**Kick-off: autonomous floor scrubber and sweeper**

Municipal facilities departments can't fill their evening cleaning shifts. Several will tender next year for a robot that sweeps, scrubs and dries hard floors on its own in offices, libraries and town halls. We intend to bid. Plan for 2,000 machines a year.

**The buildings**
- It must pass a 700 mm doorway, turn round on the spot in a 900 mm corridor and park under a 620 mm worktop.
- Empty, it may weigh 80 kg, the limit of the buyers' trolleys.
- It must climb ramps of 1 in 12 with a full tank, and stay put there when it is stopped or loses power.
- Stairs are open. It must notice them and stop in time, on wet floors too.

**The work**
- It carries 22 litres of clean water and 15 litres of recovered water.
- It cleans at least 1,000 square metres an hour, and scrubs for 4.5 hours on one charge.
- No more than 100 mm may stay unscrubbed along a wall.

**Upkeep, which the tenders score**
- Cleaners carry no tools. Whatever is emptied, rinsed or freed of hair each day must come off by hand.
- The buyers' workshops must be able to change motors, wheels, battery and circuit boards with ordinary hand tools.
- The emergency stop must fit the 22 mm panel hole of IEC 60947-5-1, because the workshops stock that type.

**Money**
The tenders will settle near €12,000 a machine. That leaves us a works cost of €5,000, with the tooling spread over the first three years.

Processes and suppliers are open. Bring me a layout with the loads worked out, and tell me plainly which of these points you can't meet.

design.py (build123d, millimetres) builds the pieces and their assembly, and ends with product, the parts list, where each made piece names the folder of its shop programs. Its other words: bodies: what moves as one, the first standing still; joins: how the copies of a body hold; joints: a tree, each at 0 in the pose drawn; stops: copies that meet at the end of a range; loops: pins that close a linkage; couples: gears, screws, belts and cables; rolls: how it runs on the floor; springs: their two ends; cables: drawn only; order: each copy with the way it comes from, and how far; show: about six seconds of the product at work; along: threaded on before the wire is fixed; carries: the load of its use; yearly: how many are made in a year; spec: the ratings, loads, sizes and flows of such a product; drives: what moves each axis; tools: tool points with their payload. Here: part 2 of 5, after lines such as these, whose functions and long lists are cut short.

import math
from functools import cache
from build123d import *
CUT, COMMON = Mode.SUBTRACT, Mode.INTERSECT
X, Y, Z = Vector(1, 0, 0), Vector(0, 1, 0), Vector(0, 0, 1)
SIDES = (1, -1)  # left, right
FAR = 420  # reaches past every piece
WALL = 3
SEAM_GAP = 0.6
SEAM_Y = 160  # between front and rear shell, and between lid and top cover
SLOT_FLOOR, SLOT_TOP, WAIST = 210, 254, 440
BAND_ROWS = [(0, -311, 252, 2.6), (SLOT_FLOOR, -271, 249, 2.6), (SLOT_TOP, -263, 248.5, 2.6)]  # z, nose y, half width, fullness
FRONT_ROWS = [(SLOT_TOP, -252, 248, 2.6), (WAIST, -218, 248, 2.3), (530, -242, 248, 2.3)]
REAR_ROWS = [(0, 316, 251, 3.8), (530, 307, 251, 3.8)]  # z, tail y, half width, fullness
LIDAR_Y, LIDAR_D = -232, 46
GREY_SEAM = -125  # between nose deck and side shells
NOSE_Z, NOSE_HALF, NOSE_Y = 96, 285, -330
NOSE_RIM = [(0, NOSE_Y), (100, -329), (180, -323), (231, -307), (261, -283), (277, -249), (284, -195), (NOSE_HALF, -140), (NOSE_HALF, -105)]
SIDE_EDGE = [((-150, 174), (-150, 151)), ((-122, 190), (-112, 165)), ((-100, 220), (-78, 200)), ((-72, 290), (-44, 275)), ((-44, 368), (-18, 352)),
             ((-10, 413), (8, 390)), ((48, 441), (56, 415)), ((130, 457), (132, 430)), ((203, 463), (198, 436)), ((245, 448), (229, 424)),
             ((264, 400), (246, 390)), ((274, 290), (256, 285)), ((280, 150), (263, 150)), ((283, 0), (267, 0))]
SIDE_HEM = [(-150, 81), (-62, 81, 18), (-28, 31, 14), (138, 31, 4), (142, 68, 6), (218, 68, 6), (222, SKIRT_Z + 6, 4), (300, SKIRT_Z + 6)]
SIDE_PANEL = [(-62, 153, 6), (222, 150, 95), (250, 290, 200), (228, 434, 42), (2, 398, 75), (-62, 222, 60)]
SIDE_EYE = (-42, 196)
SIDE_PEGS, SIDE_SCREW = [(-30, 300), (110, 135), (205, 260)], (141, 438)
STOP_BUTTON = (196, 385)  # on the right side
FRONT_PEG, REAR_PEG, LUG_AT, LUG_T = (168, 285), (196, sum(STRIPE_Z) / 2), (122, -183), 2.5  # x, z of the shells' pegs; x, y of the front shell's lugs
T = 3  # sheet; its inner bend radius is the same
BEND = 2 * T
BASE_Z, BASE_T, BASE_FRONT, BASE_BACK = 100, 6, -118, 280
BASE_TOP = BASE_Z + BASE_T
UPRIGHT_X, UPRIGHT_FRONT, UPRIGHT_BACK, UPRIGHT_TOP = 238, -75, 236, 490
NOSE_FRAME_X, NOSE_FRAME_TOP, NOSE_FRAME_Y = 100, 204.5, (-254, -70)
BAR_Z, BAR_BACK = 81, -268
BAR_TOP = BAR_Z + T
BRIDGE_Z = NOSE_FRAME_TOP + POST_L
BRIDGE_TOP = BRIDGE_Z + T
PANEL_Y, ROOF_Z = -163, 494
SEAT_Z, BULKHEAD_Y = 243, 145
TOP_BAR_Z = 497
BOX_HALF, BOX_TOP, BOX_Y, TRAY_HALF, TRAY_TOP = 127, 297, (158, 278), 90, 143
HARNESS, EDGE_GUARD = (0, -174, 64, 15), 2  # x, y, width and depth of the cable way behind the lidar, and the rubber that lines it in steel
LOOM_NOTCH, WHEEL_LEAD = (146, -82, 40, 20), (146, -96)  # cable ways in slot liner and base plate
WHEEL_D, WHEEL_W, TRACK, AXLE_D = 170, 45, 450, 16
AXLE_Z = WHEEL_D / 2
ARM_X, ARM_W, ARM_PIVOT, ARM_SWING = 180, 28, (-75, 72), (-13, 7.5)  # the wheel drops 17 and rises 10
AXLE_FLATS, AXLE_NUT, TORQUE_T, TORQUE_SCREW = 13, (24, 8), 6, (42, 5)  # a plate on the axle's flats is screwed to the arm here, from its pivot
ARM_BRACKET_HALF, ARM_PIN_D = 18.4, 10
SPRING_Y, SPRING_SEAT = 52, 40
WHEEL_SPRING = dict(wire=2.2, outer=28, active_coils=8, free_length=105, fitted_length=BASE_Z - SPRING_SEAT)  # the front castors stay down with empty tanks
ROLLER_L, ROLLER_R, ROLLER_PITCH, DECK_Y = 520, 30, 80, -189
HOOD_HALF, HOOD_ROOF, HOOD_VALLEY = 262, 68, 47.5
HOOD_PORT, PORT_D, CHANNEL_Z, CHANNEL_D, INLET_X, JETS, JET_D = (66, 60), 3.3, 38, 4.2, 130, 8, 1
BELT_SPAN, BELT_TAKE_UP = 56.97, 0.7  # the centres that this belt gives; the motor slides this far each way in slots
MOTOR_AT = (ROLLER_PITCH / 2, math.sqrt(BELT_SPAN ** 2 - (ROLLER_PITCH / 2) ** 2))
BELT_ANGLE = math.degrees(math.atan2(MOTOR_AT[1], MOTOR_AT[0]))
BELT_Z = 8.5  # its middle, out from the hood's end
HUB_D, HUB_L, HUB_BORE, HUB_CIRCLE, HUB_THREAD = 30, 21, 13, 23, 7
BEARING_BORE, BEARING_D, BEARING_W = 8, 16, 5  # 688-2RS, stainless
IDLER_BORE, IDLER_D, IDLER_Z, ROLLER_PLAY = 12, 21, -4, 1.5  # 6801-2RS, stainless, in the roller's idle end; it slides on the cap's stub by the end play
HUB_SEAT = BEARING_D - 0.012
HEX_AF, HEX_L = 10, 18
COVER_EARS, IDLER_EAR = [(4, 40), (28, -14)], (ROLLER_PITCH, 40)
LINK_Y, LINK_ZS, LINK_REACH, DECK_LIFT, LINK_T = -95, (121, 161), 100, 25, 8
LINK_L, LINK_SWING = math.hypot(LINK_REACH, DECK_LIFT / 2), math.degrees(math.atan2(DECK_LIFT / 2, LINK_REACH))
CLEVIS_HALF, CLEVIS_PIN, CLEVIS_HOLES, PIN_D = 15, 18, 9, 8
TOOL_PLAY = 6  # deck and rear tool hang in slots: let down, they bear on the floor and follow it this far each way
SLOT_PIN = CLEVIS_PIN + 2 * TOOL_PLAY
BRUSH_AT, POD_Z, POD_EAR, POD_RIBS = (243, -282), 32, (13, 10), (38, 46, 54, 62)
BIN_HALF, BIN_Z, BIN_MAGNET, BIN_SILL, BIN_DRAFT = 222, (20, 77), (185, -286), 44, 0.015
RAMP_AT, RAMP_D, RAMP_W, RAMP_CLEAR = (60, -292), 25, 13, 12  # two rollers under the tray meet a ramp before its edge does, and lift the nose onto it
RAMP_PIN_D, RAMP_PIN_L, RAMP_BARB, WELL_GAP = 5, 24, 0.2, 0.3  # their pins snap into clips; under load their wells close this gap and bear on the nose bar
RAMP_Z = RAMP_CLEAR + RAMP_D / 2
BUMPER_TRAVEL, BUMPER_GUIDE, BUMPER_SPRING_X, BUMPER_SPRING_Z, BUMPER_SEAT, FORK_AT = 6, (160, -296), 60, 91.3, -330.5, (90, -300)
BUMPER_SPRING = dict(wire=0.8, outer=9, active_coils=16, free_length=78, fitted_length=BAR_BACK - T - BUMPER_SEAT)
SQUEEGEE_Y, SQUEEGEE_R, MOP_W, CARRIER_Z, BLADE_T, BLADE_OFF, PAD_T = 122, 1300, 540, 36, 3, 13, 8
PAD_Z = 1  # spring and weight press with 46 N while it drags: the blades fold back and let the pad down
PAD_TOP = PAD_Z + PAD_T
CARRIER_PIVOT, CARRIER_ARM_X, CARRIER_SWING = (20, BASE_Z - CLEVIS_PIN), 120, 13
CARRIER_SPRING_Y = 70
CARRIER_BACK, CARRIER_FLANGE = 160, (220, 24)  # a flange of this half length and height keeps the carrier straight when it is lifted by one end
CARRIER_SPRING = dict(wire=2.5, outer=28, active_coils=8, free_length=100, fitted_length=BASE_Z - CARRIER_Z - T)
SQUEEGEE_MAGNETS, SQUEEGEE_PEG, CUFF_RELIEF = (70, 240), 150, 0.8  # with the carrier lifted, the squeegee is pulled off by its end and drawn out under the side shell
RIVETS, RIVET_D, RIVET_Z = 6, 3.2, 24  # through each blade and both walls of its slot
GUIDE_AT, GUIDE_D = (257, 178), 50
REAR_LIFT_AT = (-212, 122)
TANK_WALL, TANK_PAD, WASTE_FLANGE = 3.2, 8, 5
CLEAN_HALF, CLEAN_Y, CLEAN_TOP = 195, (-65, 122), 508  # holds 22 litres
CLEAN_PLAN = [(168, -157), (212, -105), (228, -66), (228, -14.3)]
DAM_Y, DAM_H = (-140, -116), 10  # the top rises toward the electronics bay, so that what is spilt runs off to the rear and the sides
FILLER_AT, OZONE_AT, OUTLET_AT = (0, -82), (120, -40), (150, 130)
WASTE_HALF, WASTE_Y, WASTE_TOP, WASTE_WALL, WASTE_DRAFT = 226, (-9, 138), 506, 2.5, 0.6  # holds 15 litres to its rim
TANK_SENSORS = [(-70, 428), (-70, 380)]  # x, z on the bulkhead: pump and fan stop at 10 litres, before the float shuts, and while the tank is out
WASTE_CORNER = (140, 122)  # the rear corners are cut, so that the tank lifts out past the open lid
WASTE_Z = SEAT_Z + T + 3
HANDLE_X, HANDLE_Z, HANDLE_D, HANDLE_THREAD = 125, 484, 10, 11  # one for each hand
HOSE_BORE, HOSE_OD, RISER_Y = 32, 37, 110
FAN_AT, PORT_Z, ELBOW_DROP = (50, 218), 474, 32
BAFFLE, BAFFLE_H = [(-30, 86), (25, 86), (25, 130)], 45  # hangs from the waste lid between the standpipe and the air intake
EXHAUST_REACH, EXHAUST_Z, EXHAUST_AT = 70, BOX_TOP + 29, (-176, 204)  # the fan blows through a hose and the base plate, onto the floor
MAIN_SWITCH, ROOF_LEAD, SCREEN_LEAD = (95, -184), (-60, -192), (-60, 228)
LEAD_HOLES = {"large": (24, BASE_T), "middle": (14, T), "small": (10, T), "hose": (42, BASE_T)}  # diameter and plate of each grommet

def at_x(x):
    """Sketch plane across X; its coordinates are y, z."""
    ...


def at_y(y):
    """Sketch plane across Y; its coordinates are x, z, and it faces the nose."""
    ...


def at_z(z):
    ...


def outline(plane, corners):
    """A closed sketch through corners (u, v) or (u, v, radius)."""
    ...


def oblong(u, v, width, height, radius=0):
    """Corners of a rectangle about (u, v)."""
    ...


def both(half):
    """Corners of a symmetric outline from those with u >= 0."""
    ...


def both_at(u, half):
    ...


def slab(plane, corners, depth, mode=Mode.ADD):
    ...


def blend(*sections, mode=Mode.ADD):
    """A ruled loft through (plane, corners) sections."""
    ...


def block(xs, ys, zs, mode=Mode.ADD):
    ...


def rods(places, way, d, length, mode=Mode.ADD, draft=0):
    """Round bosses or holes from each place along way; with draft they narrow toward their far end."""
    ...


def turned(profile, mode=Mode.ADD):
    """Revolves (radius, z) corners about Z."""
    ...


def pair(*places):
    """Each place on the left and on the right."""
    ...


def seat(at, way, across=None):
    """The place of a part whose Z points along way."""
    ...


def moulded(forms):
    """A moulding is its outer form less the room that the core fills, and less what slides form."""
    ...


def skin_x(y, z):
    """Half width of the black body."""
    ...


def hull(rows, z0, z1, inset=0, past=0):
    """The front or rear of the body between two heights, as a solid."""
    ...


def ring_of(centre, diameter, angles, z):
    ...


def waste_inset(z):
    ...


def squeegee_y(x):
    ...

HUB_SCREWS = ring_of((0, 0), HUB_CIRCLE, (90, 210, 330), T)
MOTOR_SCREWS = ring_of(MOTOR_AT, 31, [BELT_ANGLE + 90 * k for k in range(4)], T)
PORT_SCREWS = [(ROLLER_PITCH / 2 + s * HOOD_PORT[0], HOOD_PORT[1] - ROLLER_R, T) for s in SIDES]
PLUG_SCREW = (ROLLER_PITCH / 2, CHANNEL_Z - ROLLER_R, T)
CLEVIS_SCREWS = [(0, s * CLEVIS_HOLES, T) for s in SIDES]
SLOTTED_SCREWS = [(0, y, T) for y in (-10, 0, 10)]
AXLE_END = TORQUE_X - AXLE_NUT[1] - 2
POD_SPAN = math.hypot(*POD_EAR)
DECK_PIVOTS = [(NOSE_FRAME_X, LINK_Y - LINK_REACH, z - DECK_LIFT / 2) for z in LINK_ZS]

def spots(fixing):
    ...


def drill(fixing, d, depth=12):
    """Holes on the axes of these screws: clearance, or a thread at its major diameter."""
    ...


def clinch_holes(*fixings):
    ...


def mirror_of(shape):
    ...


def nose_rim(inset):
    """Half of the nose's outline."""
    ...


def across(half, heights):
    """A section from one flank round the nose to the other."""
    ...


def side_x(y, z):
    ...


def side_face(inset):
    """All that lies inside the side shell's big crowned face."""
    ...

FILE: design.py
def side_body(wall):
    """The lip that stands off the black body, and the bright band."""
    def ring(column, inset, x_of):
        flat = [Vector(*row[column]) for row in SIDE_EDGE]
        along = [(flat[min(k + 1, len(flat) - 1)] - flat[max(k - 1, 0)]).normalized() for k in range(len(flat))]
        moved = [p + Vector(t.Y, -t.X) * inset for p, t in zip(flat, along)]
        points = [Vector(x_of(*row[column]), p.X, p.Y) for row, p in zip(SIDE_EDGE, moved)]
        corner = Vector(points[0].X, points[0].Y - wall, -10 - wall)
        curve = Edge.make_spline(points, parameters=steps)
        return Wire([curve, Edge.make_line(points[-1], corner), Edge.make_line(corner, points[0])])

    steps = [0]
    for a, b in zip(SIDE_EDGE, SIDE_EDGE[1:]):
        steps.append(steps[-1] + math.dist(a[0], b[0]))
    lip = lambda y, z: (max(skin_x(y, z) + 4, side_x(y, z) - 12) if y > SEAM_Y else skin_x(y, z) + 4) - wall * 0.7
    rings = [ring(0, wall - 2.5, lambda y, z: 200 - wall), ring(0, wall, lip),
             ring(1, wall * 0.5, lambda y, z: side_x(y, z) + 0.6 - wall), ring(1, wall * 0.5 + 1, lambda y, z: 300)]
    return Solid.make_loft(rings, ruled=True) & side_face(wall)


@cache
def side_shell_forms():
    def bulge(wall):  # the nose deck's shoulder runs out on the side shell
        blend(*[(at_x(x - wall), [(-160 - wall, 0), (back + 12 - wall, 0), (back - wall, top - wall, 14 - wall), (-160 - wall, top - wall)])
                for x, back, top in ((264, -30, 139), (279, -46, 133.5), (283.4, -55, 130.5), (NOSE_HALF, -64, 125))])

    def pocket(grow, mode):
        y, z = SIDE_EYE
        blend((at_x(255 - grow), [(y - 11 - grow, z - 11 - grow, 3 + grow), (y + 11 + grow, z - 11 - grow, 3 + grow), (y + 11 + grow, z + 11 + grow, 3 + grow), (y - 11 - grow, z + 11 + grow, 3 + grow)]),
              (at_x(281 - grow), [(-84 - grow, 145 - grow, 9 + grow), (52 + grow, 147 - grow, 7 + grow), (-26 + grow, 220 + grow, 9 + grow), (-61 - grow, 215 + grow, 9 + grow)]), mode=mode)

    with BuildPart() as panel:
        slab(at_x(250), SIDE_PANEL, 50)
        add(side_face(0.8), mode=CUT)
    screw = spots("side shell")[0]
    with BuildPart() as outer:
        add(side_body(0))
        bulge(0)
        add(panel.part, mode=CUT)
        pocket(0, CUT)
        slab(at_x(245), oblong(*SIDE_EYE, 16, 16, 2), 12, CUT)
        slab(at_x(190), [*SIDE_HEM, (300, -40), (-170, -40), (-170, SIDE_HEM[0][1])][1:], 120, CUT)
        block((190, 300), (-200, GREY_SEAM + SEAM_GAP / 2), (0, 300), CUT)
        rods([screw], X, 8.4, 30, CUT, -1)
        rods([screw], -X, 4.5, 6, CUT)
    with BuildPart() as room:
        add(side_body(WALL))
        bulge(WALL)
        add(hull(BAND_ROWS, -5, SLOT_TOP, -SEAM_GAP))
        add(hull(FRONT_ROWS, SLOT_TOP - 1, 480, -SEAM_GAP - 0.1, -1))
        add(hull(REAR_ROWS, -6, 482, -SEAM_GAP - 0.3))
        pocket(2.5, CUT)
        rods([(UPRIGHT_X, *SIDE_SCREW)], X, 13, 30, CUT, -1)
        for y, z in SIDE_PEGS:
            rods([(UPRIGHT_X - 7, y, z)], X, 8, 60, CUT, -0.6)
            rods([(UPRIGHT_X - 8, y, z)], X, 4.4, side_x(y, z) - UPRIGHT_X + 5, draft=0.6)
    return outer.part, room.part


def make_left_side_shell():
    return moulded(side_shell_forms())


@cache
def right_side_shell_forms():
    left_outer, left_room = side_shell_forms()
    with BuildPart() as outer:
        add(mirror_of(left_outer))
        rods([(-UPRIGHT_X, *STOP_BUTTON)], -X, 62, 45, CUT, -2)  # a well for the fingers round the stop button
    with BuildPart() as room:
        add(mirror_of(left_room))
        rods([(-UPRIGHT_X - 2, *STOP_BUTTON)], -X, 66.2, 40, CUT, -2)
    return outer.part, room.part


def make_right_side_shell():
    return moulded(right_side_shell_forms())


# ================================================================ frame

def fold(corner, length, a, b):
    """A square bend. Its outer corner runs from corner by the vector length; its legs leave toward a and b."""
    centre = Vector(corner) + (a + b) * BEND
    arcs = [[centre - way.normalized() * r for way in (a, a + b, b)] for r in (T, BEND)]
    section = Face(Wire([Edge.make_three_point_arc(*arcs[0]), Edge.make_line(arcs[0][2], arcs[1][2]),
                         Edge.make_three_point_arc(*arcs[1][::-1]), Edge.make_line(arcs[1][0], arcs[0][0])]))
    extrude(section, amount=length.length, dir=length.normalized())


def tab(plane, us, vs, depth, free):
    """A flange with its two free corners rounded; free is the side of them: 0 to 3 for -v, +u, +v, -u."""
    corners = [(min(us), min(vs)), (max(us), min(vs)), (max(us), max(vs)), (min(us), max(vs))]
    slab(plane, [(*c, 4 * (k in (free, (free + 1) % 4))) for k, c in enumerate(corners)], depth)


def harness_way(grow):
    x, y, width, depth = HARNESS
    return oblong(x, y, width + 2 * grow, depth + 2 * grow, 6 + grow)


def make_base_plate():
    bay = TRACK / 2 - WHEEL_W / 2 - 3
    notch = [(NOSE_FRAME_X, BASE_FRONT, 2), (NOSE_FRAME_X, LINK_Y - 11, 3), (NOSE_FRAME_X + 12, LINK_Y - 11, 3), (NOSE_FRAME_X + 12, BASE_FRONT, 2)]  # under the lower link
    with BuildPart() as plate:
        slab(at_z(BASE_Z), both([*notch, (bay, BASE_FRONT, 8), (bay, -24, 3), (AXLE_END - 3, -24, 6), (AXLE_END - 3, 24, 6), (bay, 24, 3), (bay, 95, 8),
                                 (UPRIGHT_X + 20, 95, 6), (UPRIGHT_X + 20, 232, 6), (222, 240, 10), (190, BASE_BACK, 20)]), BASE_T)
        rods([(0, SQUEEGEE_Y + 4, BASE_Z)], Z, 60, BASE_T, CUT)  # suction hose
        slab(at_z(BASE_Z), oblong(REAR_LIFT_AT[0], REAR_LIFT_AT[1] + 2, 40, 44, 6), BASE_T, CUT)
        rods([*pair((ARM_X, SPRING_Y, BASE_Z)), (0, CARRIER_SPRING_Y, BASE_Z)], Z, 6, BASE_T, CUT)
        rods([(*EXHAUST_AT, BASE_Z)], Z, *LEAD_HOLES["hose"], CUT)
        rods(pair((*WHEEL_LEAD, BASE_Z)), Z, *LEAD_HOLES["large"], CUT)
        for fixing, d in (("castor", 6), ("arm bracket", 6), ("nose frame", 5), ("upright", 5), ("battery tray", 5), ("battery box", 5), ("pump", 4), ("carrier pivot", 4)):
            drill(fixing, d)
    return plate.part


def make_nose_frame():
    front, back = NOSE_FRAME_Y
    half, top, root = NOSE_FRAME_X, NOSE_FRAME_TOP, BAR_BACK + BEND
    with BuildPart() as frame:
        slab(at_z(top), oblong(0, (front + back) / 2, 2 * (half - BEND), back - front), -T)
        for s in SIDES:
            fold((s * half, front, top), Y * (back - front), -X * s, -Z)
            slab(at_x(s * half), [(back, top - BEND), (front, top - BEND), (front, 150, 10), (root, 140), (root, 98), (-236, 98, 6), (-226, 187, 10),
                                  (-124, 187, 10), (BASE_FRONT + 2, BASE_TOP + BEND), (back, BASE_TOP + BEND)], -s * T)
            fold((s * half, BASE_FRONT + 2, BASE_TOP), Y * (back - BASE_FRONT - 2), -X * s, Z)
            tab(at_z(BASE_TOP), (s * (half - BEND), s * 75), (BASE_FRONT + 2, back), T, 2 + s)
            fold((s * half, BAR_BACK, 98), Z * 32, -X * s, Y)
            tab(at_y(BAR_BACK), (s * (half - BEND), s * 72), (98, 130), -T, 2 + s)
        slab(at_z(top), harness_way(EDGE_GUARD), -T, CUT)
        rods([(p.X, p.Y, top) for p in spots("nose frame")], -Z, 10, T, CUT)  # for the driver
        rods([(0, LIDAR_Y + 28, top)], -Z, 14, T, CUT)  # the lidar's lead
        for fixing, d in (("nose frame", 5.5), ("post foot", 5.5), ("lidar", 3.4), ("link", 6.2)):
            drill(fixing, d)
        clinch_holes("nose bar", "liner", "deck actuator")
    return frame.part


def make_nose_bar():
    root, half = BAR_BACK - BEND, 106
    with BuildPart() as bar:
        slab(at_z(BAR_Z), both([(168, -322, 60), (224, -305, 60), (250, -288, 30), (263, -274, 5), (263, BAR_BACK + 2, 3), (half + 4, BAR_BACK + 2, 2), (half + 4, root - 4, 1.5), (half, root - 4, 1.5), (half, root)]), T)
        fold((-half, BAR_BACK, BAR_Z), X * 2 * half, -Y, Z)
        slab(at_y(BAR_BACK), both([(half, BAR_Z + BEND), (half - 8, 130, 6), (68, 130, 6), (52, 104, 10)]), T)
        rods(pair((*BRUSH_AT, BAR_Z)), Z, *LEAD_HOLES["small"], CUT)  # the brush motors' leads
        for fixing, d in (("nose bar", 5.5), ("spring guide", 4), ("fork", 3), ("tray stop", 3), ("nose deck", 4.8), ("pod", 3.4), ("bumper", 6.2)):
            drill(fixing, d)
    return bar.part


def make_left_upright():
    back, foot = UPRIGHT_BACK - BEND, BASE_TOP + BEND
    with BuildPart() as upright:
        slab(at_x(UPRIGHT_X), [(UPRIGHT_FRONT, 214, 6), (20, 214, 40), (95, 150, 40), (95, foot), (back - 4, foot), (back - 4, foot + 4), (back, foot + 4), (back, UPRIGHT_TOP, 6), (40, UPRIGHT_TOP, 40),
                               (-52, 400, 40), (-52, 288, 6), (-36, 284, 6), (-36, 260, 6), (UPRIGHT_FRONT, 254, 6)], -T)
        fold((UPRIGHT_X - T, 95, BASE_TOP), Y * (back - 99), X, Z)
        tab(at_z(BASE_TOP), (UPRIGHT_X + T, UPRIGHT_X + 20), (95, back - 4), T, 1)
        fold((UPRIGHT_X, UPRIGHT_BACK, foot + 8), Z * 250, -X, -Y)
        tab(at_y(UPRIGHT_BACK), (UPRIGHT_X - BEND, 184), (foot + 8, foot + 258), T, 3)
        slab(at_x(UPRIGHT_X), oblong(70, 345, 120, 140, 20), -T, CUT)
        slab(at_x(UPRIGHT_X), oblong(170, 185, 70, 50, 15), -T, CUT)  # cable ways
        slab(at_x(UPRIGHT_X), oblong(185, 320, 50, 50, 15), -T, CUT)
        rods([(UPRIGHT_X, *peg) for peg in SIDE_PEGS], -X, 12, T, CUT)
        rods([(REAR_PEG[0], UPRIGHT_BACK, REAR_PEG[1])], -Y, 12, T, CUT)
        for fixing in ("upright", "bridge", "tank seat", "top bar"):
            drill(fixing, 5.5)
        clinch_holes("rear shell", "side shell")
    return upright.part


def make_right_upright():
    with BuildPart() as upright:
        add(mirror_of(make_left_upright()))
        rods([(-UPRIGHT_X, *STOP_BUTTON)], X, 22.3, T, CUT)  # the 22 mm hole of IEC 60947-5-1
    return upright.part


def side_flanges(top, ys, depth):
    """Flanges that hang inside the uprights from a plate whose upper face is at top."""
    for s in SIDES:
        fold((s * (UPRIGHT_X - T), ys[0], top), Y * (ys[1] - ys[0]), -X * s, -Z)
        tab(at_x(s * (UPRIGHT_X - T)), ys, (top - BEND, top - depth), -s * T, 0)


SHELF_HALF = UPRIGHT_X - T - BEND


def make_sensor_bridge():
    with BuildPart() as bridge:
        slab(at_z(BRIDGE_Z), both([(82, -245, 250), (183, -196, 150), (SHELF_HALF, -108, 40), (SHELF_HALF, -18), (CLEAN_HALF + 5, -18, 4), (CLEAN_HALF + 5, CLEAN_Y[0] - 3, 4)]), T)
        side_flanges(BRIDGE_TOP, (-70, -18), 29)
        slab(at_z(BRIDGE_Z), harness_way(EDGE_GUARD), T, CUT)
        for fixing in ("post head", "panel"):
            drill(fixing, 5.5)
        clinch_holes("bridge")
    return bridge.part


def make_electronics_panel():
    low, high, half = BRIDGE_TOP + BEND, ROOF_Z - BEND, 150
    with BuildPart() as panel:
        slab(at_y(PANEL_Y), both([(half + 4, low), (178, 272, 8), (178, 296, 8), (half, 308, 10), (half, high)]), T)
        for s in SIDES:
            fold((s * 38, PANEL_Y, BRIDGE_TOP), X * s * (half - 38), -Y, Z)
            tab(at_z(BRIDGE_TOP), (s * 38, s * half), (PANEL_Y - BEND, PANEL_Y - 28), T, 0)
        fold((-half, PANEL_Y, ROOF_Z), X * 2 * half, -Y, -Z)
        slab(at_z(ROOF_Z), both([(half, PANEL_Y - BEND), (half, -182, 10), (70, -220, 150)]), -T)
        slab(at_z(ROOF_Z), oblong(*MAIN_SWITCH, 19, 12.7), -T, CUT)
        rods([(*ROOF_LEAD, ROOF_Z)], -Z, *LEAD_HOLES["middle"], CUT)
        rods([(p.X, PANEL_Y, p.Z) for p in spots("boards")], -Y, 4.2, T, CUT)  # clinch standoffs
        rods([(x, PANEL_Y, z) for x, z in pair(FRONT_PEG)], -Y, 12, T, CUT)
        drill("modules", 3)
        clinch_holes("panel", "front shell")
    return panel.part


def make_tank_seat():
    top, front, root = SEAT_Z + T, CLEAN_PLAN[-1][1] + 10, BULKHEAD_Y + T - BEND
    with BuildPart() as shelf:
        slab(at_z(SEAT_Z), both([(SHELF_HALF, front), (SHELF_HALF, root)]), T)
        side_flanges(top, (front, root - 6), 29)
        fold((6 - SHELF_HALF, BULKHEAD_Y + T, SEAT_Z), X * (2 * SHELF_HALF - 12), -Y, Z)
        tab(at_y(BULKHEAD_Y), (6 - SHELF_HALF, SHELF_HALF - 6), (SEAT_Z + BEND, WASTE_TOP), -T, 2)
        rods([(0, RISER_Y, SEAT_Z)], Z, 40, T, CUT)
        rods([(0, sum(WASTE_Y) / 2, SEAT_Z)], Z, 10, T, CUT)  # drain
        rods([(FAN_AT[0], BULKHEAD_Y, PORT_Z)], Y, HOSE_BORE, T, CUT)
        rods([(x, BULKHEAD_Y, z) for x, z in TANK_SENSORS], Y, 21, T, CUT)
        drill("elbow", 3)
        drill("tank sensor", 3)
        clinch_holes("tank seat", "rear actuator")
    return shelf.part


def hat(half, top, ys, fixing):
    """A top hat section that stands on the base plate."""
    length = ys[1] - ys[0]
    slab(at_z(top), oblong(0, sum(ys) / 2, 2 * (half - BEND), length), -T)
    for s in SIDES:
        fold((s * half, ys[0], top), Y * length, -X * s, -Z)
        block((s * half, s * (half - T)), ys, (BASE_TOP + BEND, top - BEND))
        fold((s * (half - T), ys[0], BASE_TOP), Y * length, X * s, Z)
        tab(at_z(BASE_TOP), (s * (half + T), s * (half + 22)), ys, T, 2 - s)
    drill(fixing, 5.5)


def make_battery_tray():
    with BuildPart() as tray:
        hat(TRAY_HALF, TRAY_TOP, BOX_Y, "battery tray")
        fold((-60, BOX_Y[0] - BEND, TRAY_TOP - T), X * 120, Y, Z)
        tab(at_y(BOX_Y[0] - BEND), (-60, 60), (TRAY_TOP + T, TRAY_TOP + 28), -T, 2)
    return tray.part


def make_battery_box():
    with BuildPart() as box:
        hat(BOX_HALF, BOX_TOP, BOX_Y, "battery box")
        slab(at_x(-FAR), oblong(sum(BOX_Y) / 2, 220, 70, 80, 15), 2 * FAR, CUT)
        drill("fan", 4.5)
        clinch_holes("fan hood")
    return box.part


def make_top_bar():
    with BuildPart() as bar:
        slab(at_z(TOP_BAR_Z), both([(SHELF_HALF, SEAM_Y), (SHELF_HALF, 232), (190, 264, 10)]), -T)
        side_flanges(TOP_BAR_Z, (168, 228), 28)
        rods([(*SCREEN_LEAD, TOP_BAR_Z)], -Z, *LEAD_HOLES["middle"], CUT)
        for fixing, d in (("display", 4.5), ("hinge", 4.5), ("top cover", 4.8)):
            drill(fixing, d)
        clinch_holes("top bar")
    return bar.part


def fork(half, length, pin_z, pin_d, nose):
    """A U of sheet on z = 0, with a pin hole along X."""
    block((BEND - half, half - BEND), (-length / 2, length / 2), (0, T))
    for s in SIDES:
        fold((s * half, -length / 2, 0), Y * length, -X * s, Z)
        slab(at_x(s * half), both([(length / 2, BEND), (length / 2, BEND + 4), (nose, pin_z + nose, nose - 2)]), -s * T)
    rods([(-half, 0, pin_z)], X, pin_d, 2 * half, CUT)


def make_clevis():
    with BuildPart() as clevis:
        fork(CLEVIS_HALF, 32, CLEVIS_PIN, PIN_D + 0.2, 10)
        rods(CLEVIS_SCREWS, -Z, 4.5, T, CUT)
    return clevis.part


def make_slotted_clevis():
    with BuildPart() as clevis:
        fork(CLEVIS_HALF, 32, SLOT_PIN, PIN_D + 0.2, 10)
        with BuildSketch(at_x(-CLEVIS_HALF)):
            with Locations((0, SLOT_PIN - TOOL_PLAY)):
                SlotCenterToCenter(2 * TOOL_PLAY, PIN_D + 0.2, rotation=90)
        extrude(amount=2 * CLEVIS_HALF, mode=CUT)
        rods(SLOTTED_SCREWS, -Z, 3.4, T, CUT)
    return clevis.part


def make_arm_bracket():
    with BuildPart() as bracket:
        fork(ARM_BRACKET_HALF, 56, BASE_Z - ARM_PIVOT[1], ARM_PIN_D, 13)
        rods([(0, p.Y - ARM_PIVOT[0], T) for p in spots("arm bracket")[:2]], -Z, 6.6, T, CUT)
    return bracket.part


# ================================================================ running gear

ARM_AXLE = (-ARM_PIVOT[0], AXLE_Z - ARM_PIVOT[1])
ARM_SEAT = (SPRING_Y - ARM_PIVOT[0], SPRING_SEAT - ARM_PIVOT[1])
ARM_HORN = 24  # two horns meet the bracket at the ends of the swing
FRONT_HORN, REAR_HORN = [(BASE_Z - T - ARM_PIVOT[1] - ARM_HORN * math.sin(math.radians(abs(end)))) / math.cos(math.radians(end)) for end in ARM_SWING]
ARM_BUSH_D, AXLE_BOSS, ARM_GATE, TORQUE_THREAD = 12, 28, 104, 11


def wheel_arm_casting(cored):
    """The arm about its pivot; cored is the stock left in its two bores."""
    (seat_y, seat_z), draft = ARM_SEAT, 1.5
    rim = [(-ARM_HORN, FRONT_HORN), (-19, FRONT_HORN), (-4, 5), (5, 5), (19, REAR_HORN), (ARM_HORN, REAR_HORN), (30, 14, 6), (86, 14), (106, seat_z + 14, 8), (110, seat_z, 2),
           (seat_y + 16, seat_z, 2), (seat_y + 16, seat_z - 5, 2), (122, seat_z - 6, 10), (ARM_GATE + 7, seat_z - 11, 6), (94, seat_z - 11, 14), (52, -13, 30), (0, -9.5), (-6, 0)]
    pocket = [(5, -5.5), (54, -8.8, 10), (96, seat_z - 6.5, 7), (114, seat_z - 6, 1.2), (104.5, seat_z + 1, 3), (102, seat_z + 13, 5), (84, 9.5), (28, 9.5, 3), (21.5, 17.5, 1.5), (5, -2)]
    with BuildPart() as arm:
        for s in SIDES:
            extrude(outline(Plane((0, 0, 0), Y, X * s), [(c[0], s * c[1], *c[2:]) for c in rim]), amount=ARM_W / 2, dir=X * s, taper=draft)
            blend((at_x(0), oblong(seat_y, seat_z + 2, 21, 8, 1)), (at_x(s * 2), oblong(seat_y, seat_z + 2, 20.8, 7.8, 1)))  # centres the spring
            blend(*[(at_x(s * x), oblong(ARM_GATE, seat_z - 10, 10 - x / 5, 2.6)) for x in (0, 2.8)])  # the gate's land
            extrude(outline(Plane((s * ARM_W / 2, 0, 0), Y, -X * s), [(c[0], -s * c[1], *c[2:]) for c in pocket]), amount=ARM_W / 2 - 2, dir=-X * s, taper=draft, mode=CUT)
            for (y, z), d, boss in (((0, 0), ARM_BUSH_D - cored, 21), (ARM_AXLE, AXLE_D - cored, AXLE_BOSS), (TORQUE_SCREW, 4.2 - cored / 4, 12)):
                rods([(0, y, z)], X * s, boss, ARM_W / 2, draft=draft)
                rods([(s * ARM_W / 2, y, z)], -X * s, d, ARM_W / 2, CUT, draft * bool(cored))
    return arm.part


def make_wheel_arm():
    with BuildPart() as arm:
        add(wheel_arm_casting(0))
        for s in SIDES:  # the same arm serves on the left and on the right
            rods([(s * ARM_W / 2, *TORQUE_SCREW)], -X * s, 5, TORQUE_THREAD, CUT)
    return arm.part


TORQUE_ARM = Vector(0, *TORQUE_SCREW) - Vector(0, *ARM_AXLE)


def make_torque_plate():
    """About the axle, with its screw on +X."""
    reach = TORQUE_ARM.length
    with BuildPart() as plate:
        slab(at_z(0), [(-14.5, -16, 13), (reach + 8.5, -8, 7), (reach + 8.5, 8, 7), (-14.5, 16, 13)], TORQUE_T)
        with BuildSketch():
            Circle(AXLE_D / 2 + 0.15)
            Rectangle(AXLE_D + 2, AXLE_FLATS + 0.2, mode=COMMON)
        extrude(amount=TORQUE_T, mode=CUT)
        rods([(reach, 0, 0)], Z, 5.5, TORQUE_T, CUT)
    return plate.part


def headed_pin(d, grip, groove, clip, head):
    """Along -Z from the underside of its head, with a groove for an E-clip."""
    r = d / 2 - 0.02
    turned([(0, 2), (head / 2 - 0.4, 2), (head / 2, 1.6), (head / 2, 0), (r, 0), (r, -grip), (groove / 2, -grip), (groove / 2, -grip - clip - 0.05),
            (r, -grip - clip - 0.05), (r, -grip - 2.1), (r - 0.5, -grip - 2.6), (0, -grip - 2.6)])


ARM_GRIP, CLEVIS_GRIP = 2 * ARM_BRACKET_HALF + 0.2, 2 * CLEVIS_HALF + 0.2
ARM_CLIP, CLEVIS_CLIP = (8, 1), (6, 0.7)  # DIN 6799: groove and thickness


def coil(spring):
    with BuildPart() as tube:
        rods([(0, 0, 0)], Z, spring["outer"], spring["fitted_length"])
        rods([(0, 0, 0)], Z, spring["outer"] - 2 * spring["wire"], spring["fitted_length"], CUT)
    return tube.part


def make_wheel_spring():
    return coil(WHEEL_SPRING)


def make_carrier_spring():
    return coil(CARRIER_SPRING)


# ================================================================ brush deck

def hood_section():
    """Across the hood, from the valley between its two arches: (y, z)."""
    roof, port = HOOD_ROOF, HOOD_PORT[0]
    above = [(8, HOOD_VALLEY), (28.5, roof), (60, roof), (port + 5, roof - 3), (port + 5, 53)]
    below = [(53.5, 62.5), (26.5, 62.5), (5, 41), (5, 35), (2, 33)]
    rear, lip = [(75, 45), (75, 10), (72.5, 10), (72.5, 43.5)], [(port + 5, 58), (64.5, 52), (63, 53)]  # the lip's slope turns what is thrown up into the tray
    return [*above, *rear, *below, *[(-y, z) for y, z in [*above, *lip, *below][::-1] if (y, z) != (port + 5, 53)]]


TIP_RELIEFS = [p - Z * 2 * T for p in spots("deck rod")[:2]]  # under the screws of the deck's clevis
JET_XS = [(k - (JETS - 1) / 2) * ROLLER_L / JETS for k in range(JETS)]


def make_brush_hood():
    with BuildPart() as hood:
        slab(at_x(-HOOD_HALF), [(DECK_Y + y, z) for y, z in hood_section()], 2 * HOOD_HALF)
        rods([(-HOOD_HALF, DECK_Y, CHANNEL_Z)], X, CHANNEL_D, 2 * HOOD_HALF, CUT)  # water channel
        rods([(-HOOD_HALF, DECK_Y + s * HOOD_PORT[0], HOOD_PORT[1]) for s in SIDES], X, PORT_D, 2 * HOOD_HALF, CUT)
        rods([(x, DECK_Y, CHANNEL_Z) for x in JET_XS], -Z, JET_D, 6, CUT)
        rods([(INLET_X, DECK_Y, CHANNEL_Z)], Z, CHANNEL_D, 12, CUT)
        rods([(INLET_X, DECK_Y, HOOD_VALLEY)], -Z, 5, 6, CUT)
        drill("channel plug", 5, depth=15)
        drill("end plate", 4, depth=15)
        drill("lift bracket", 4, depth=11)
        rods(TIP_RELIEFS, -Z, 6, 1.5, CUT)
        add([Solid.make_cone(3, 0, 1.8, Plane(p - Z * 1.5, z_dir=-Z)) for p in TIP_RELIEFS], mode=CUT)
    return hood.part


def countersink(places):
    for p in places:
        add(Solid.make_cone(3.4, 1.7, 1.7, Plane(p, z_dir=-Z)), mode=CUT)
    rods(places, -Z, 3.4, T, CUT)


def make_end_plate():
    motor_u, motor_v = MOTOR_AT
    with BuildPart() as plate:
        slab(at_z(0), [(-35, -24, 18), (-35, 38, 10), (10, 47, 10), (motor_u - 16, motor_v + 23, 10), (motor_u + 16, motor_v + 23, 10), (70, 49, 10), (ROLLER_PITCH + 36, 44, 12), (ROLLER_PITCH + 36, -20, 2),
                       (ROLLER_PITCH - 20, -20), (ROLLER_PITCH - 26, -24)], T)
        for at, d in (((ROLLER_PITCH, 0), 2 * ROLLER_R + 2), ((0, 0), 13), (PLUG_SCREW, 5.5), *[(p, 4.5) for p in PORT_SCREWS], *[(p, 3) for p in (*COVER_EARS, IDLER_EAR)]):
            rods([(*at[:2], 0)], Z, d, T, CUT)
        with BuildSketch():  # the motor is pushed along these to tension the belt
            for at, width in ((MOTOR_AT, 20.2), *[(p[:2], 3.4) for p in MOTOR_SCREWS]):
                with Locations(at):
                    SlotCenterToCenter(2 * BELT_TAKE_UP, width, rotation=BELT_ANGLE)
        extrude(amount=T, mode=CUT)
        countersink(HUB_SCREWS)
    return plate.part


HUB_PROFILE = [(HUB_BORE / 2, -BEARING_W), (HUB_SEAT / 2, -BEARING_W), (HUB_SEAT / 2, -0.3), (HUB_SEAT / 2 + 0.3, 0), (HUB_D / 2 - 0.5, 0), (HUB_D / 2, -0.5)]

def make_bearing_hub():
    with BuildPart() as hub:
        turned([*HUB_PROFILE, *[(r, -HUB_L - z) for r, z in HUB_PROFILE[::-1]]])
        rods([(x, y, 0) for x, y, _ in HUB_SCREWS], -Z, 3, HUB_THREAD, CUT)
        rods([(x, y, 0) for x, y, _ in HUB_SCREWS], -Z, 2.5, HUB_THREAD + 1.1, CUT)
    return hub.part


SHAFT_END, SHAFT_BACK = BELT_Z + 4, -HUB_L - 1 - HEX_L


def make_roller_shaft():
    r = BEARING_BORE / 2
    with BuildPart() as shaft:
        with BuildSketch(at_z(SHAFT_BACK)):
            RegularPolygon(HEX_AF / 2, 6, major_radius=False)
        extrude(amount=SHAFT_END - SHAFT_BACK)
        turned([(0, SHAFT_END), (r - 0.5, SHAFT_END), (r, SHAFT_END - 0.5), (r, -HUB_L), (4.9, -HUB_L), (4.9, -HUB_L - 1), (7, -HUB_L - 1), (7, SHAFT_BACK + 2.5), (4.5, SHAFT_BACK), (0, SHAFT_BACK)], COMMON)
    return shaft.part


def belt_case(grow):
    """The outline round both pulleys."""
    big, small = 22.5 + grow, 9 + grow
    turn = math.degrees(math.acos((big - small) / BELT_SPAN))
    a, b, c, d = [ring_of(centre, 2 * r, [BELT_ANGLE + t], 0)[0] for centre, r, t in (((0, 0), big, turn), ((0, 0), big, -turn), (MOTOR_AT, small, -turn), (MOTOR_AT, small, turn))]
    return Wire([Edge.make_three_point_arc(a, ring_of((0, 0), 2 * big, [BELT_ANGLE + 180], 0)[0], b), Edge.make_line(b, c),
                 Edge.make_three_point_arc(c, ring_of(MOTOR_AT, 2 * small, [BELT_ANGLE], 0)[0], d), Edge.make_line(d, a)])


@cache
def belt_cover_forms():
    top = BELT_Z + 7
    with BuildPart() as outer:
        loft([Face(at_z(z) * belt_case(grow)) for z, grow in ((T, 2.2), (top - 1, 2), (top, 1))], ruled=True)
        for u, v in COVER_EARS:
            reach = Plane((u, v, T), Vector(-u, -v).normalized() if v < 0 else Vector(u + 20, 20 - v).normalized(), Z)
            slab(reach, [(-5, -5, 4.9), (10, -6), (10, 6), (-5, 5, 4.9)], T)
        rods([(*ear, 0) for ear in COVER_EARS], Z, 3.4, 10, CUT)
    with BuildPart() as room:
        loft([Face(at_z(z) * belt_case(grow)) for z, grow in ((T - 1, 0.2), (top - 1.8, 0))], ruled=True)
        block((-90, 120), (-90, 120), (-40, T))
    return outer.part, room.part


def make_belt_cover():
    return moulded(belt_cover_forms())


@cache
def idler_cap_forms():
    """About the roller's axis; the stub points to -Z."""
    with BuildPart() as outer:
        rods([(0, 0, T)], Z, 70, T)
        slab(at_z(T), both([(12, 28), (8, IDLER_EAR[1] + 7, 6)]), T)
        rods([(0, 0, T)], -Z, 2 * ROLLER_R + 1.6, T)
        stub, shoulder, tip = IDLER_BORE / 2 - 0.04, IDLER_Z + ROLLER_PLAY, IDLER_Z - BEARING_W - 2.5
        turned([(0, 0), (7.3, 0), (7.2, shoulder), (stub, shoulder), (stub, tip + 1), (stub - 1, tip), (0, tip)])
        block((-50, 50), (-50, -24), (-1, 10), CUT)
        rods([(0, IDLER_EAR[1], 0)], Z, 3.4, 10, CUT)
    with BuildPart() as room:
        block((-90, 90), (-90, 90), (2 * T, 50))
        with BuildSketch(at_z(T)):
            Circle(ROLLER_R - 2)
            with Locations((0, -41)):
                Rectangle(80, 40, mode=CUT)
        extrude(amount=T)
        rods([(0, 0, T)], -Z, 7, T - IDLER_Z + BEARING_W, draft=0.5)
    return outer.part, room.part


def make_idler_cap():
    return moulded(idler_cap_forms())


def make_lift_bracket():
    front, back, y, top = DECK_Y - 39, DECK_Y + 50, DECK_PIVOTS[1][1], DECK_PIVOTS[1][2] + 11
    with BuildPart() as bracket:
        slab(at_z(HOOD_ROOF), both([(NOSE_FRAME_X - BEND, DECK_Y - 52, 5), (NOSE_FRAME_X - BEND, back)]), T)
        for s in SIDES:
            fold((s * NOSE_FRAME_X, front, HOOD_ROOF), Y * (back - front), -X * s, Z)
            slab(at_x(s * NOSE_FRAME_X), [(front, HOOD_ROOF + BEND), (back, HOOD_ROOF + BEND), (back, 82, 4), (y + 22, 104, 20), (y + 10, top, 9), (y - 10, top, 9), (front, 82)], -s * T)
        drill("lift bracket", 4.5)
        drill("deck link", 6.2)
        drill("deck rod", 3)
    return bracket.part


def make_lift_link():
    with BuildPart() as link:
        with BuildSketch():
            with Locations((LINK_L / 2, 0)):
                SlotCenterToCenter(LINK_L, 20)
        extrude(amount=LINK_T)
        rods([(0, 0, 0), (LINK_L, 0, 0)], Z, 10, LINK_T, CUT)
    return link.part


# ================================================================ nose

@cache
def bumper_forms():
    guide_x, guide_y = BUMPER_GUIDE
    floor, lug, top = BAR_TOP + 2.5, BAR_TOP + 9.7, NOSE_Z - 0.3
    tip = FORK_AT[1] - 2.5  # the vanes break the beams before half of the travel

    def rail(rows):
        return Solid.make_loft([across(nose_rim(inset), [z] * len(NOSE_RIM)) for z, inset in rows], ruled=True)

    with BuildPart() as outer:
        add(rail([(BAR_TOP, -3), (BAR_TOP + 3.5, -4.7), (top + 1, -5)]))
        block((-FAR, FAR), (GREY_SEAM - 8, 0), (0, 200), CUT)
        for s in SIDES:
            blend(*[(at_z(lug + up), oblong(s * guide_x, guide_y - BUMPER_TRAVEL / 2, 8.3 + 2 * grow, 8 + BUMPER_TRAVEL + 2 * grow, 4.1 + grow)) for up, grow in ((-12, 0.16), (3, -0.04))], mode=CUT)
            block((s * FORK_AT[0] - 1.5, s * FORK_AT[0] + 1.5), (-316, -300), (BAR_Z, BAR_TOP + 4.5), CUT)
    with BuildPart() as room:
        add(rail([(floor, -1.2), (top + 2, -1.9)]))
        add(rail([(BAR_Z, -0.9), (floor + 1, -1.1)]) & Solid.make_box(2 * FAR, 316, 60, Plane((-FAR, -316, 60))))
        for s in SIDES:
            blend((at_z(BAR_Z - 1), both_at(s * guide_x, [(7.4, -336), (7.4, guide_y + 7.4, 7)])), (at_z(lug), both_at(s * guide_x, [(7.2, -336), (7.2, guide_y + 7.2, 7)])), mode=CUT)
            blend((at_z(floor), oblong(s * guide_x, guide_y - 21, 9, 16, 2)), (at_z(lug + 1), oblong(s * guide_x, guide_y - 21, 9.4, 16.4, 2.2)))
            blend((at_z(floor - 1), oblong(s * FORK_AT[0], tip - 16.25, 2.2, 32.5)), (at_z(top - 1), oblong(s * FORK_AT[0], tip - 16.25, 1.8, 32.1)), mode=CUT)  # vane
            block((s * FORK_AT[0] - 1.1, s * FORK_AT[0] + 1.1), (-317, tip), (BAR_Z - 1, floor), CUT)
            slab(at_x(s * BUMPER_SPRING_X - 5.9), [(-336, floor - 1), (BUMPER_SEAT, floor - 1), (BUMPER_SEAT - 0.12, top), (-336, top)], 11.8, CUT)
            for edge in SIDES:  # cheeks of the spring's seat
                blend((at_z(floor - 1), oblong(s * BUMPER_SPRING_X + edge * 5.9, -326, 2.2, 19)), (at_z(top - 1), oblong(s * BUMPER_SPRING_X + edge * 5.9, -326, 1.8, 18.6)), mode=CUT)
        block((-FAR, FAR), (-FAR, FAR), (top, 140))
    return outer.part, room.part


def make_bumper():
    return moulded(bumper_forms())


def make_bumper_spring():
    return coil(BUMPER_SPRING)


@cache
def debris_tray_forms():
    low, high = BIN_Z
    wall, magnets = 2.4, pair(BIN_MAGNET)
    clip_root, throat = RAMP_Z + RAMP_PIN_D, RAMP_PIN_D / 2 - RAMP_BARB

    def plan(z, inset):
        inset += (high - z) * BIN_DRAFT
        return at_z(z), both([(BIN_HALF - inset, BAR_BACK + 1 - inset, 5 - inset / 2), (BIN_HALF - inset, -299 + inset, 10 - inset), (105, -318 + inset, 1000)])

    def well(x, y, grow):
        blend((at_z(low), oblong(x, y, RAMP_W + 1.4 + 2 * grow, RAMP_D + 6 + 2 * grow, 1.2 + grow)),
              (at_z(BAR_Z - WELL_GAP - wall + grow), oblong(x, BIN_MAGNET[1], RAMP_W + 2 * grow, 14 + 2 * grow, 1.2 + grow)), mode=CUT)

    def pocket(x, y, grow):
        blend(*[(at_z(z), oblong(x, y, RAMP_PIN_L + play + 2 * grow, 12 + play + 2 * grow, 1.2 + grow)) for z, play in ((low, 0.8), (clip_root + grow, 0.5))], mode=CUT)

    with BuildPart() as outer:
        blend(plan(low, 0), plan(BAR_Z + 1, 0))
        rods([(*m, low) for m in magnets], Z, 12, BAR_Z - low - 5.2, CUT, 0.8)
        for x, y in pair(RAMP_AT):
            pocket(x, y, 0)
            blend(*[(at_z(z), oblong(x, y, RAMP_W + 6.6 + grow, RAMP_PIN_D + 2.4 + grow)) for z, grow in ((low + 1, 0), (clip_root, 0.4))])  # the clips
            rods([(x - RAMP_PIN_L / 2, y, RAMP_Z)], X, RAMP_PIN_D, RAMP_PIN_L, CUT)
            slab(at_x(x - RAMP_PIN_L / 2), both_at(y, [(RAMP_PIN_D / 2 + 0.4, low), (throat, RAMP_Z - 1.4), (throat, RAMP_Z)]), RAMP_PIN_L, CUT)
            well(x, y, 0)
    with BuildPart() as room:
        blend(plan(low + wall, wall), plan(high + 1, wall))
        block((-FAR, FAR), (-FAR, FAR), (high, 130))
        slab(at_y(-250), both([(BIN_HALF - 8, BIN_SILL, 6), (BIN_HALF - 7, 96)]), 24)  # the mouth
        slab(at_y(-295), oblong(0, high, 2 * BIN_HALF - 36, 14, 3), 40)  # finger gap
        rods([(*m, low) for m in magnets], Z, 16.4, BAR_Z - low, CUT, 0.8)
        rods([(*m, BAR_Z - 3) for m in magnets], Z, 10.1, 4)
        for x, y in pair(RAMP_AT):
            pocket(x, y, wall)
            well(x, y, wall)
    return outer.part, room.part


def make_debris_tray():
    return moulded(debris_tray_forms())


LIP_HALF, LIP_T, LIP_DROP, LIP_R, LIP_ANGLE, LIP_TOE = BIN_HALF - 12, 2, 20, 20, 50, 7


def make_tray_lip():
    """Hangs from the tray's sill and curves back under the roller: litter passes beneath it, and is swept up it as up a ramp."""
    centre, toe = Vector(LIP_DROP, LIP_T + LIP_R), X.rotate(Axis.Z, LIP_ANGLE) * LIP_TOE
    inner, outer = [[centre - Y.rotate(Axis.Z, LIP_ANGLE * part) * r for part in (0, 0.5, 1)] for r in (LIP_R, LIP_R + LIP_T)]
    with BuildPart() as lip:
        with BuildSketch(at_x(-LIP_HALF)):
            with BuildLine():
                Polyline(inner[0], (0, LIP_T), (0, 0), outer[0])
                ThreePointArc(*outer)
                Polyline(outer[2], outer[2] + toe, inner[2] + toe, inner[2])
                ThreePointArc(*inner)
            make_face()
        extrude(amount=2 * LIP_HALF)
    return lip.part


@cache
def brush_pod_forms():
    height = BAR_Z - POD_Z
    with BuildPart() as outer:
        rods([(0, 0, BAR_Z)], -Z, 31.4, height, draft=0.6)
        for s in SIDES:
            slab(at_z(BAR_Z), [(s * 13.8, -3.3), (s * (POD_SPAN + 3.2), -3.2, 3.1), (s * (POD_SPAN + 3.2), 3.2, 3.1), (s * 13.8, 3.3)], -12)
        rods([(0, 0, z) for z in POD_RIBS], Z, 33.4, 1.6)
    with BuildPart() as room:
        rods([(0, 0, BAR_Z)], -Z, 26.6, height - T, draft=0.6)
        block((-22, 22), (-18, 18), (BAR_Z, 130))
        rods([(s * POD_SPAN, 0, BAR_Z) for s in SIDES], -Z, 2.3, 9)
        rods([(0, 0, POD_Z)], Z, 7.4, T)
        rods([(0, s * 8.5, POD_Z) for s in SIDES], Z, 3.4, T)
    return outer.part, room.part, Solid.make_cone(15.5, 17, 30, Plane((0, 0, POD_Z), z_dir=-Z))


def make_brush_pod():
    return moulded(brush_pod_forms())


# ================================================================ rear tool

def swept(section, half_angle=13, mode=Mode.ADD):
    """A section (distance behind the squeegee's middle, z) along the squeegee's arc."""
    centre = Vector(0, SQUEEGEE_Y - SQUEEGEE_R, 0)
    start = Plane(centre, Y.rotate(Axis.Z, -half_angle), X.rotate(Axis.Z, -half_angle))
    revolve(outline(start, [(SQUEEGEE_R + d, z) for d, z in section]), Axis(centre, Z), 2 * half_angle, mode=mode)


SQUEEGEE_ROOF, MOP_SPAN = CARRIER_Z - 2.5, (22.5, 48)
SQUEEGEE_BEVEL, BEVEL_X = 1.5, 190  # from here outward its front edge clears the tyres when wheels and tool hang at their lowest
BLADE_ARC, NOTCHES, NOTCH = 11.7, 9, (6, 5)
NOTCH_ANGLES, RIVET_ANGLES = [[(k - (count - 1) / 2) * 2 * BLADE_ARC / count for k in range(count)] for count in (NOTCHES, RIVETS)]
RIVET_SEATS = [seat(Vector(0, SQUEEGEE_Y - SQUEEGEE_R, RIVET_Z) + way * (SQUEEGEE_R + s * 17), way * s) for s in (-1, 1) for way in [Y.rotate(Axis.Z, a) for a in RIVET_ANGLES]]
MAGNETS_AT = [(x, squeegee_y(x), CARRIER_Z) for x in [s * x for s in SIDES for x in SQUEEGEE_MAGNETS]]


def rivet_holes(places, d):
    for place in places:
        rods([(place * Pos(0, 0, 1)).position], -place.z_axis.direction, d, 10, CUT)


@cache
def squeegee_body_forms():
    roof, hem, half = SQUEEGEE_ROOF, 16, MOP_W / 2
    walls = [(8.9, roof), (9.1, hem), (11.25, hem), (11.45, roof), (14.55, roof), (14.75, hem), (16.9, hem), (17.1, roof)]
    with BuildPart() as bevels:
        face = -walls[-1][0]
        swept([(face - 3, 0), (face, 0), (face, roof), (face + SQUEEGEE_BEVEL, CARRIER_Z), (face - 3, CARRIER_Z)])
        slab(at_y(200), both([(BEVEL_X + 2, 0), (BEVEL_X, CARRIER_Z)]), 200, CUT)
    with BuildPart() as outer:
        swept([(-18, 0), (-18, CARRIER_Z), (24.5, CARRIER_Z), (25, PAD_TOP + 2.5), (MOP_SPAN[1], PAD_TOP + 2.5), (MOP_SPAN[1], 0)])
        add(bevels.part, mode=CUT)
        slab(at_y(200), both([(half + 0.3, -1), (half - 0.3, 40)]), 200, COMMON)
        slab(at_y(200), both([(26, CARRIER_Z - CUFF_RELIEF), (28, CARRIER_Z + 1)]), 200, CUT)  # the hose cuff's lip seals here
        slab(at_z(roof - 1), oblong(0, SQUEEGEE_Y, 29, 17, 8), 5, CUT)
        rods(spots("squeegee"), -Z, 9.6, 5.5, CUT, 3)
        rods(MAGNETS_AT, -Z, 10.1, 3, CUT)
        rods([(p.X, p.Y, CARRIER_Z) for p in spots("rear rod")[:2]], -Z, 6, 0.8, CUT)  # clear of the screws' tips
    with BuildPart() as room:
        swept([(-60, -40), (-60, roof), *[(-d, z) for d, z in walls[::-1]], *walls, (22, roof), (MOP_SPAN[0], PAD_TOP), (90, PAD_TOP), (90, -40)], 15)
        rods(spots("squeegee"), -Z, 13.6, 7.5, CUT, 2)
        rods(MAGNETS_AT, -Z, 13.6, 5, CUT, 2)
        for s in SIDES:  # dams at the ends
            blend(*[(at_z(z), oblong(s * (half - 4), squeegee_y(half - 4), w, 20)) for z, w in ((hem, 2), (roof + 1, 2.5))], mode=CUT)
    return outer.part, room.part


def make_squeegee_body():
    with BuildPart() as body:
        add(moulded(squeegee_body_forms()))
        rivet_holes(RIVET_SEATS, RIVET_D)
        for place in RIVET_SEATS[RIVETS:]:  # the rear rivets go in through the mop's wall
            rods([(place * Pos(0, 0, 3)).position], place.z_axis.direction, 8, 8, CUT)
    return body.part


MOP_PAD = (MOP_SPAN[0], MOP_SPAN[1] + 2)


def blade(off):
    swept([(off - BLADE_T / 2, 0), (off + BLADE_T / 2, 0), (off + BLADE_T / 2, SQUEEGEE_ROOF), (off - BLADE_T / 2, SQUEEGEE_ROOF)], BLADE_ARC)


def make_rear_blade():
    with BuildPart() as strip:
        blade(BLADE_OFF)
        rivet_holes(RIVET_SEATS[RIVETS:], RIVET_D)
    return strip.part


def make_front_blade():
    with BuildPart() as strip:
        blade(-BLADE_OFF)
        rivet_holes(RIVET_SEATS[:RIVETS], RIVET_D)
        for angle in NOTCH_ANGLES:  # let the water in
            way = Y.rotate(Axis.Z, angle)
            slab(Plane(Vector(0, SQUEEGEE_Y - SQUEEGEE_R) + way * (SQUEEGEE_R - 30), Z.cross(way), way), oblong(0, 0, NOTCH[0], 2 * NOTCH[1]), 30, CUT)
    return strip.part


def make_mop_pad():
    with BuildPart() as pad:
        swept([(MOP_PAD[0], PAD_Z), (MOP_PAD[1], PAD_Z), (MOP_PAD[1], PAD_TOP), (MOP_PAD[0], PAD_TOP)])
        block((-MOP_W / 2, MOP_W / 2), (0, FAR), (0, PAD_TOP), COMMON)
    return pad.part


def make_rear_carrier():
    (y, z), root, edge = CARRIER_PIVOT, CARRIER_ARM_X - BEND, GUIDE_AT[0] + 10
    (half, height), heel = CARRIER_FLANGE, CARRIER_BACK - BEND
    with BuildPart() as carrier:
        slab(at_z(CARRIER_Z), both([(root, 52), (root, 101, 2), (edge, 81, 6), (edge, GUIDE_AT[1] + 11, 9), (edge - 22, GUIDE_AT[1] + 11, 9), (228, heel - 4, 3), (half, heel - 4, 1.5), (half, heel)]), T)
        fold((-half, CARRIER_BACK, CARRIER_Z), X * 2 * half, -Y, Z)
        tab(at_y(CARRIER_BACK), (-half, half), (CARRIER_Z + BEND, CARRIER_Z + height), T, 2)
        for s in SIDES:
            fold((s * CARRIER_ARM_X, 52, CARRIER_Z), Y * 38, -X * s, Z)
            slab(at_x(s * CARRIER_ARM_X), [(52, CARRIER_Z + BEND), (90, CARRIER_Z + BEND), (90, 56, 6), (y + 2, z + 13, 11), (y - 15, z - 2, 10), (44, 48)], -s * T)
        rods([(-CARRIER_ARM_X, y, z)], X, 10, 2 * CARRIER_ARM_X, CUT)
        rods([(0, SQUEEGEE_Y, CARRIER_Z)], Z, 40, T, CUT)
        rods([(0, CARRIER_SPRING_Y, CARRIER_Z)], Z, 6, T, CUT)
        drill("squeegee", 5)
        drill("guide roller", 6.2)
        drill("rear rod", 3)
    return carrier.part


# ================================================================ tanks and air

CLEAN_Z, CLEAN_STEP = BASE_TOP + TANK_PAD, BRIDGE_TOP + TANK_PAD
FILLER_D, OZONE_D, OUTLET_D = 50, 24, 14


@cache
def clean_tank_form():
    front, back = CLEAN_Y
    with BuildPart() as tank:
        slab(at_z(CLEAN_Z), both([(CLEAN_HALF, front), (CLEAN_HALF, back), (44, back), (24, RISER_Y - 26)]), SEAT_Z - CLEAN_Z)
        block((-CLEAN_HALF, CLEAN_HALF), (front, CLEAN_PLAN[-1][1]), (SEAT_Z, CLEAN_STEP))
        slab(at_z(CLEAN_STEP), both(CLEAN_PLAN), CLEAN_TOP + DAM_H - CLEAN_STEP)
        slab(at_x(-FAR), [(DAM_Y[0], CLEAN_TOP + DAM_H), (DAM_Y[1], CLEAN_TOP), (0, CLEAN_TOP), (0, 560), (DAM_Y[0], 560)], 2 * FAR, CUT)
        fillet(tank.edges(), 8)
    return tank.part


def make_clean_tank():
    with BuildPart() as tank:
        add(clean_tank_form())
        add(clean_tank_form().solid().offset_3d([], -TANK_WALL), mode=CUT)
        rods([(*FILLER_AT, CLEAN_TOP)], -Z, FILLER_D, 10, CUT)
        rods([(*OZONE_AT, CLEAN_TOP)], -Z, OZONE_D, 10, CUT)
        rods([(OUTLET_AT[0], CLEAN_Y[1], OUTLET_AT[1])], -Y, OUTLET_D, 10, CUT)
    return tank.part


PAD_PLAN = oblong(0, 0, 40, 70, 6)


def make_foam_pad():
    with BuildPart() as pad:
        slab(at_z(0), PAD_PLAN, TANK_PAD)
    return pad.part


def waste_plan(inset):
    (front, back), (x, y) = WASTE_Y, WASTE_CORNER
    return both([(WASTE_HALF - inset, front + inset, 14 - inset), (WASTE_HALF - inset, y - 0.83 * inset, 14 - inset), (x - 0.1 * inset, back - inset, 60 - inset)])


@cache
def waste_tank_forms():
    riser, (front, back) = 222, WASTE_Y
    with BuildPart() as outer:
        blend((at_z(WASTE_Z), waste_plan(waste_inset(WASTE_Z))), (at_z(WASTE_TOP), waste_plan(0)))
        slab(at_z(WASTE_TOP), waste_plan(-WASTE_FLANGE), -WASTE_WALL)
        for x in (-180, -60, 60, 180):  # feet
            slab(at_z(WASTE_Z), oblong(x, sum(WASTE_Y) / 2, 2, 110), SEAT_Z + T - WASTE_Z)
        for s in SIDES:  # wedges that bear on the clean tank and press the port onto its gasket
            slab(at_x(s * 70 - 1), [(front + 2, WASTE_TOP - 150), (front + 2, WASTE_TOP - 1), (front - WASTE_FLANGE, WASTE_TOP - 1)], 2)
        rods([(0, sum(WASTE_Y) / 2, WASTE_Z)], -Z, 6.4, WASTE_Z - SEAT_Z - T)
        rods([(0, RISER_Y, WASTE_Z)], Z, HOSE_BORE + 2, riser + 2, CUT, 0.55)
    with BuildPart() as room:
        blend((at_z(WASTE_Z + WASTE_WALL), waste_plan(waste_inset(WASTE_Z) + WASTE_WALL)), (at_z(WASTE_TOP), waste_plan(WASTE_WALL)))
        block((-FAR, FAR), (-FAR, FAR), (WASTE_TOP, 560))
        rods([(0, RISER_Y, WASTE_Z)], Z, HOSE_BORE + 6.4, riser, CUT, 0.55)  # standpipe
        for wall, inward, xs in ((front, 1, (-160, -100, -40, 40, 100, 160)), (back, -1, (-160, -100, -40, 100, 160))):  # ribs against the suction
            for x in xs:
                blend(*[(at_z(z), both_at(x, [(root, wall), (0.55, wall + inward * depth)])) for z, root, depth in ((WASTE_Z, 3.15, 52), (WASTE_Z + 220, 1.05, 10))], mode=CUT)
    with BuildPart() as slide:
        rods([(FAN_AT[0], 260, PORT_Z)], -Y, HOSE_BORE + 2, 126, draft=0.5)  # ends inside the inner wall
    return outer.part, room.part, slide.part


def make_waste_tank():
    with BuildPart() as tank:
        add(moulded(waste_tank_forms()))
        drill("handle", 5.5)
    return tank.part


HANDLE_L = round(WASTE_Y[1] - WASTE_Y[0] - 2 * (WASTE_WALL + waste_inset(HANDLE_Z - HANDLE_D / 2)), 1)


def make_tank_handle():
    """Spans the waste tank under its lid; it stands along Z about its middle."""
    with BuildPart() as bar:
        rods([(0, 0, -HANDLE_L / 2)], Z, HANDLE_D, HANDLE_L)
        for s in SIDES:
            rods([(0, 0, s * HANDLE_L / 2)], -Z * s, 5, HANDLE_THREAD, CUT)
            rods([(0, 0, s * HANDLE_L / 2)], -Z * s, 4.2, HANDLE_THREAD + 1.4, CUT)
    return bar.part


GASKET_T, GASKET_BORE = 4, WASTE_WALL + 1  # stretched round the lid's lip; the suction draws the lid down and squeezes it by about a third


def make_lid_gasket():
    with BuildPart() as gasket:
        slab(at_z(WASTE_TOP), waste_plan(-WASTE_FLANGE), GASKET_T)
        slab(at_z(WASTE_TOP), waste_plan(GASKET_BORE), GASKET_T, CUT)
    return gasket.part


@cache
def waste_lid_forms():
    z, middle, span = WASTE_TOP + GASKET_T, sum(WASTE_Y) / 2, WASTE_Y[1] - WASTE_Y[0]

    def grip(wall):
        blend((at_z(z - wall), oblong(0, middle, 140 - 2 * wall, 30 - 2 * wall, 12 - wall)), (at_z(z + 17 - wall), oblong(0, middle, 134 - 2 * wall, 26 - 2 * wall, 10 - wall)))

    with BuildPart() as outer:
        slab(at_z(z + WASTE_WALL), waste_plan(-WASTE_FLANGE), -BAFFLE_H - 6)
        grip(0)
    with BuildPart() as lip:
        blend((at_z(z), waste_plan(WASTE_WALL + 0.3)), (at_z(z - 8), waste_plan(WASTE_WALL + 0.7)))
        blend((at_z(z), waste_plan(WASTE_WALL + 2.3)), (at_z(z - 8), waste_plan(WASTE_WALL + 2.1)), mode=CUT)
    with BuildPart() as ribs:  # against the suction
        for x in (-190, -150, -118, -86, 86, 118, 150, 190):
            blend((at_z(z), oblong(x, middle, 2, span)), (at_z(z - 12), oblong(x, middle, 1.5, span)))
        blend((at_z(z), waste_plan(WASTE_WALL + 1)), (at_z(z - 12), waste_plan(WASTE_WALL + 1.6)), mode=COMMON)

    def baffle(half):
        (x0, y0), (x1, _), (_, y1) = BAFFLE
        return [(x0 - half, y0 - half), (x1 + half, y0 - half, 8 + half), (x1 + half, y1 + half), (x1 - half, y1 + half), (x1 - half, y0 + half, 8 - half), (x0 - half, y0 + half)]

    with BuildPart() as room:
        block((-FAR, FAR), (-FAR, FAR), (440, z))
        blend((at_z(z), baffle(1.1)), (at_z(z - BAFFLE_H), baffle(0.65)), mode=CUT)
        grip(WASTE_WALL)
        add(lip.part, mode=CUT)
        add(ribs.part, mode=CUT)
    return outer.part, room.part


def make_waste_lid():
    return moulded(waste_lid_forms())
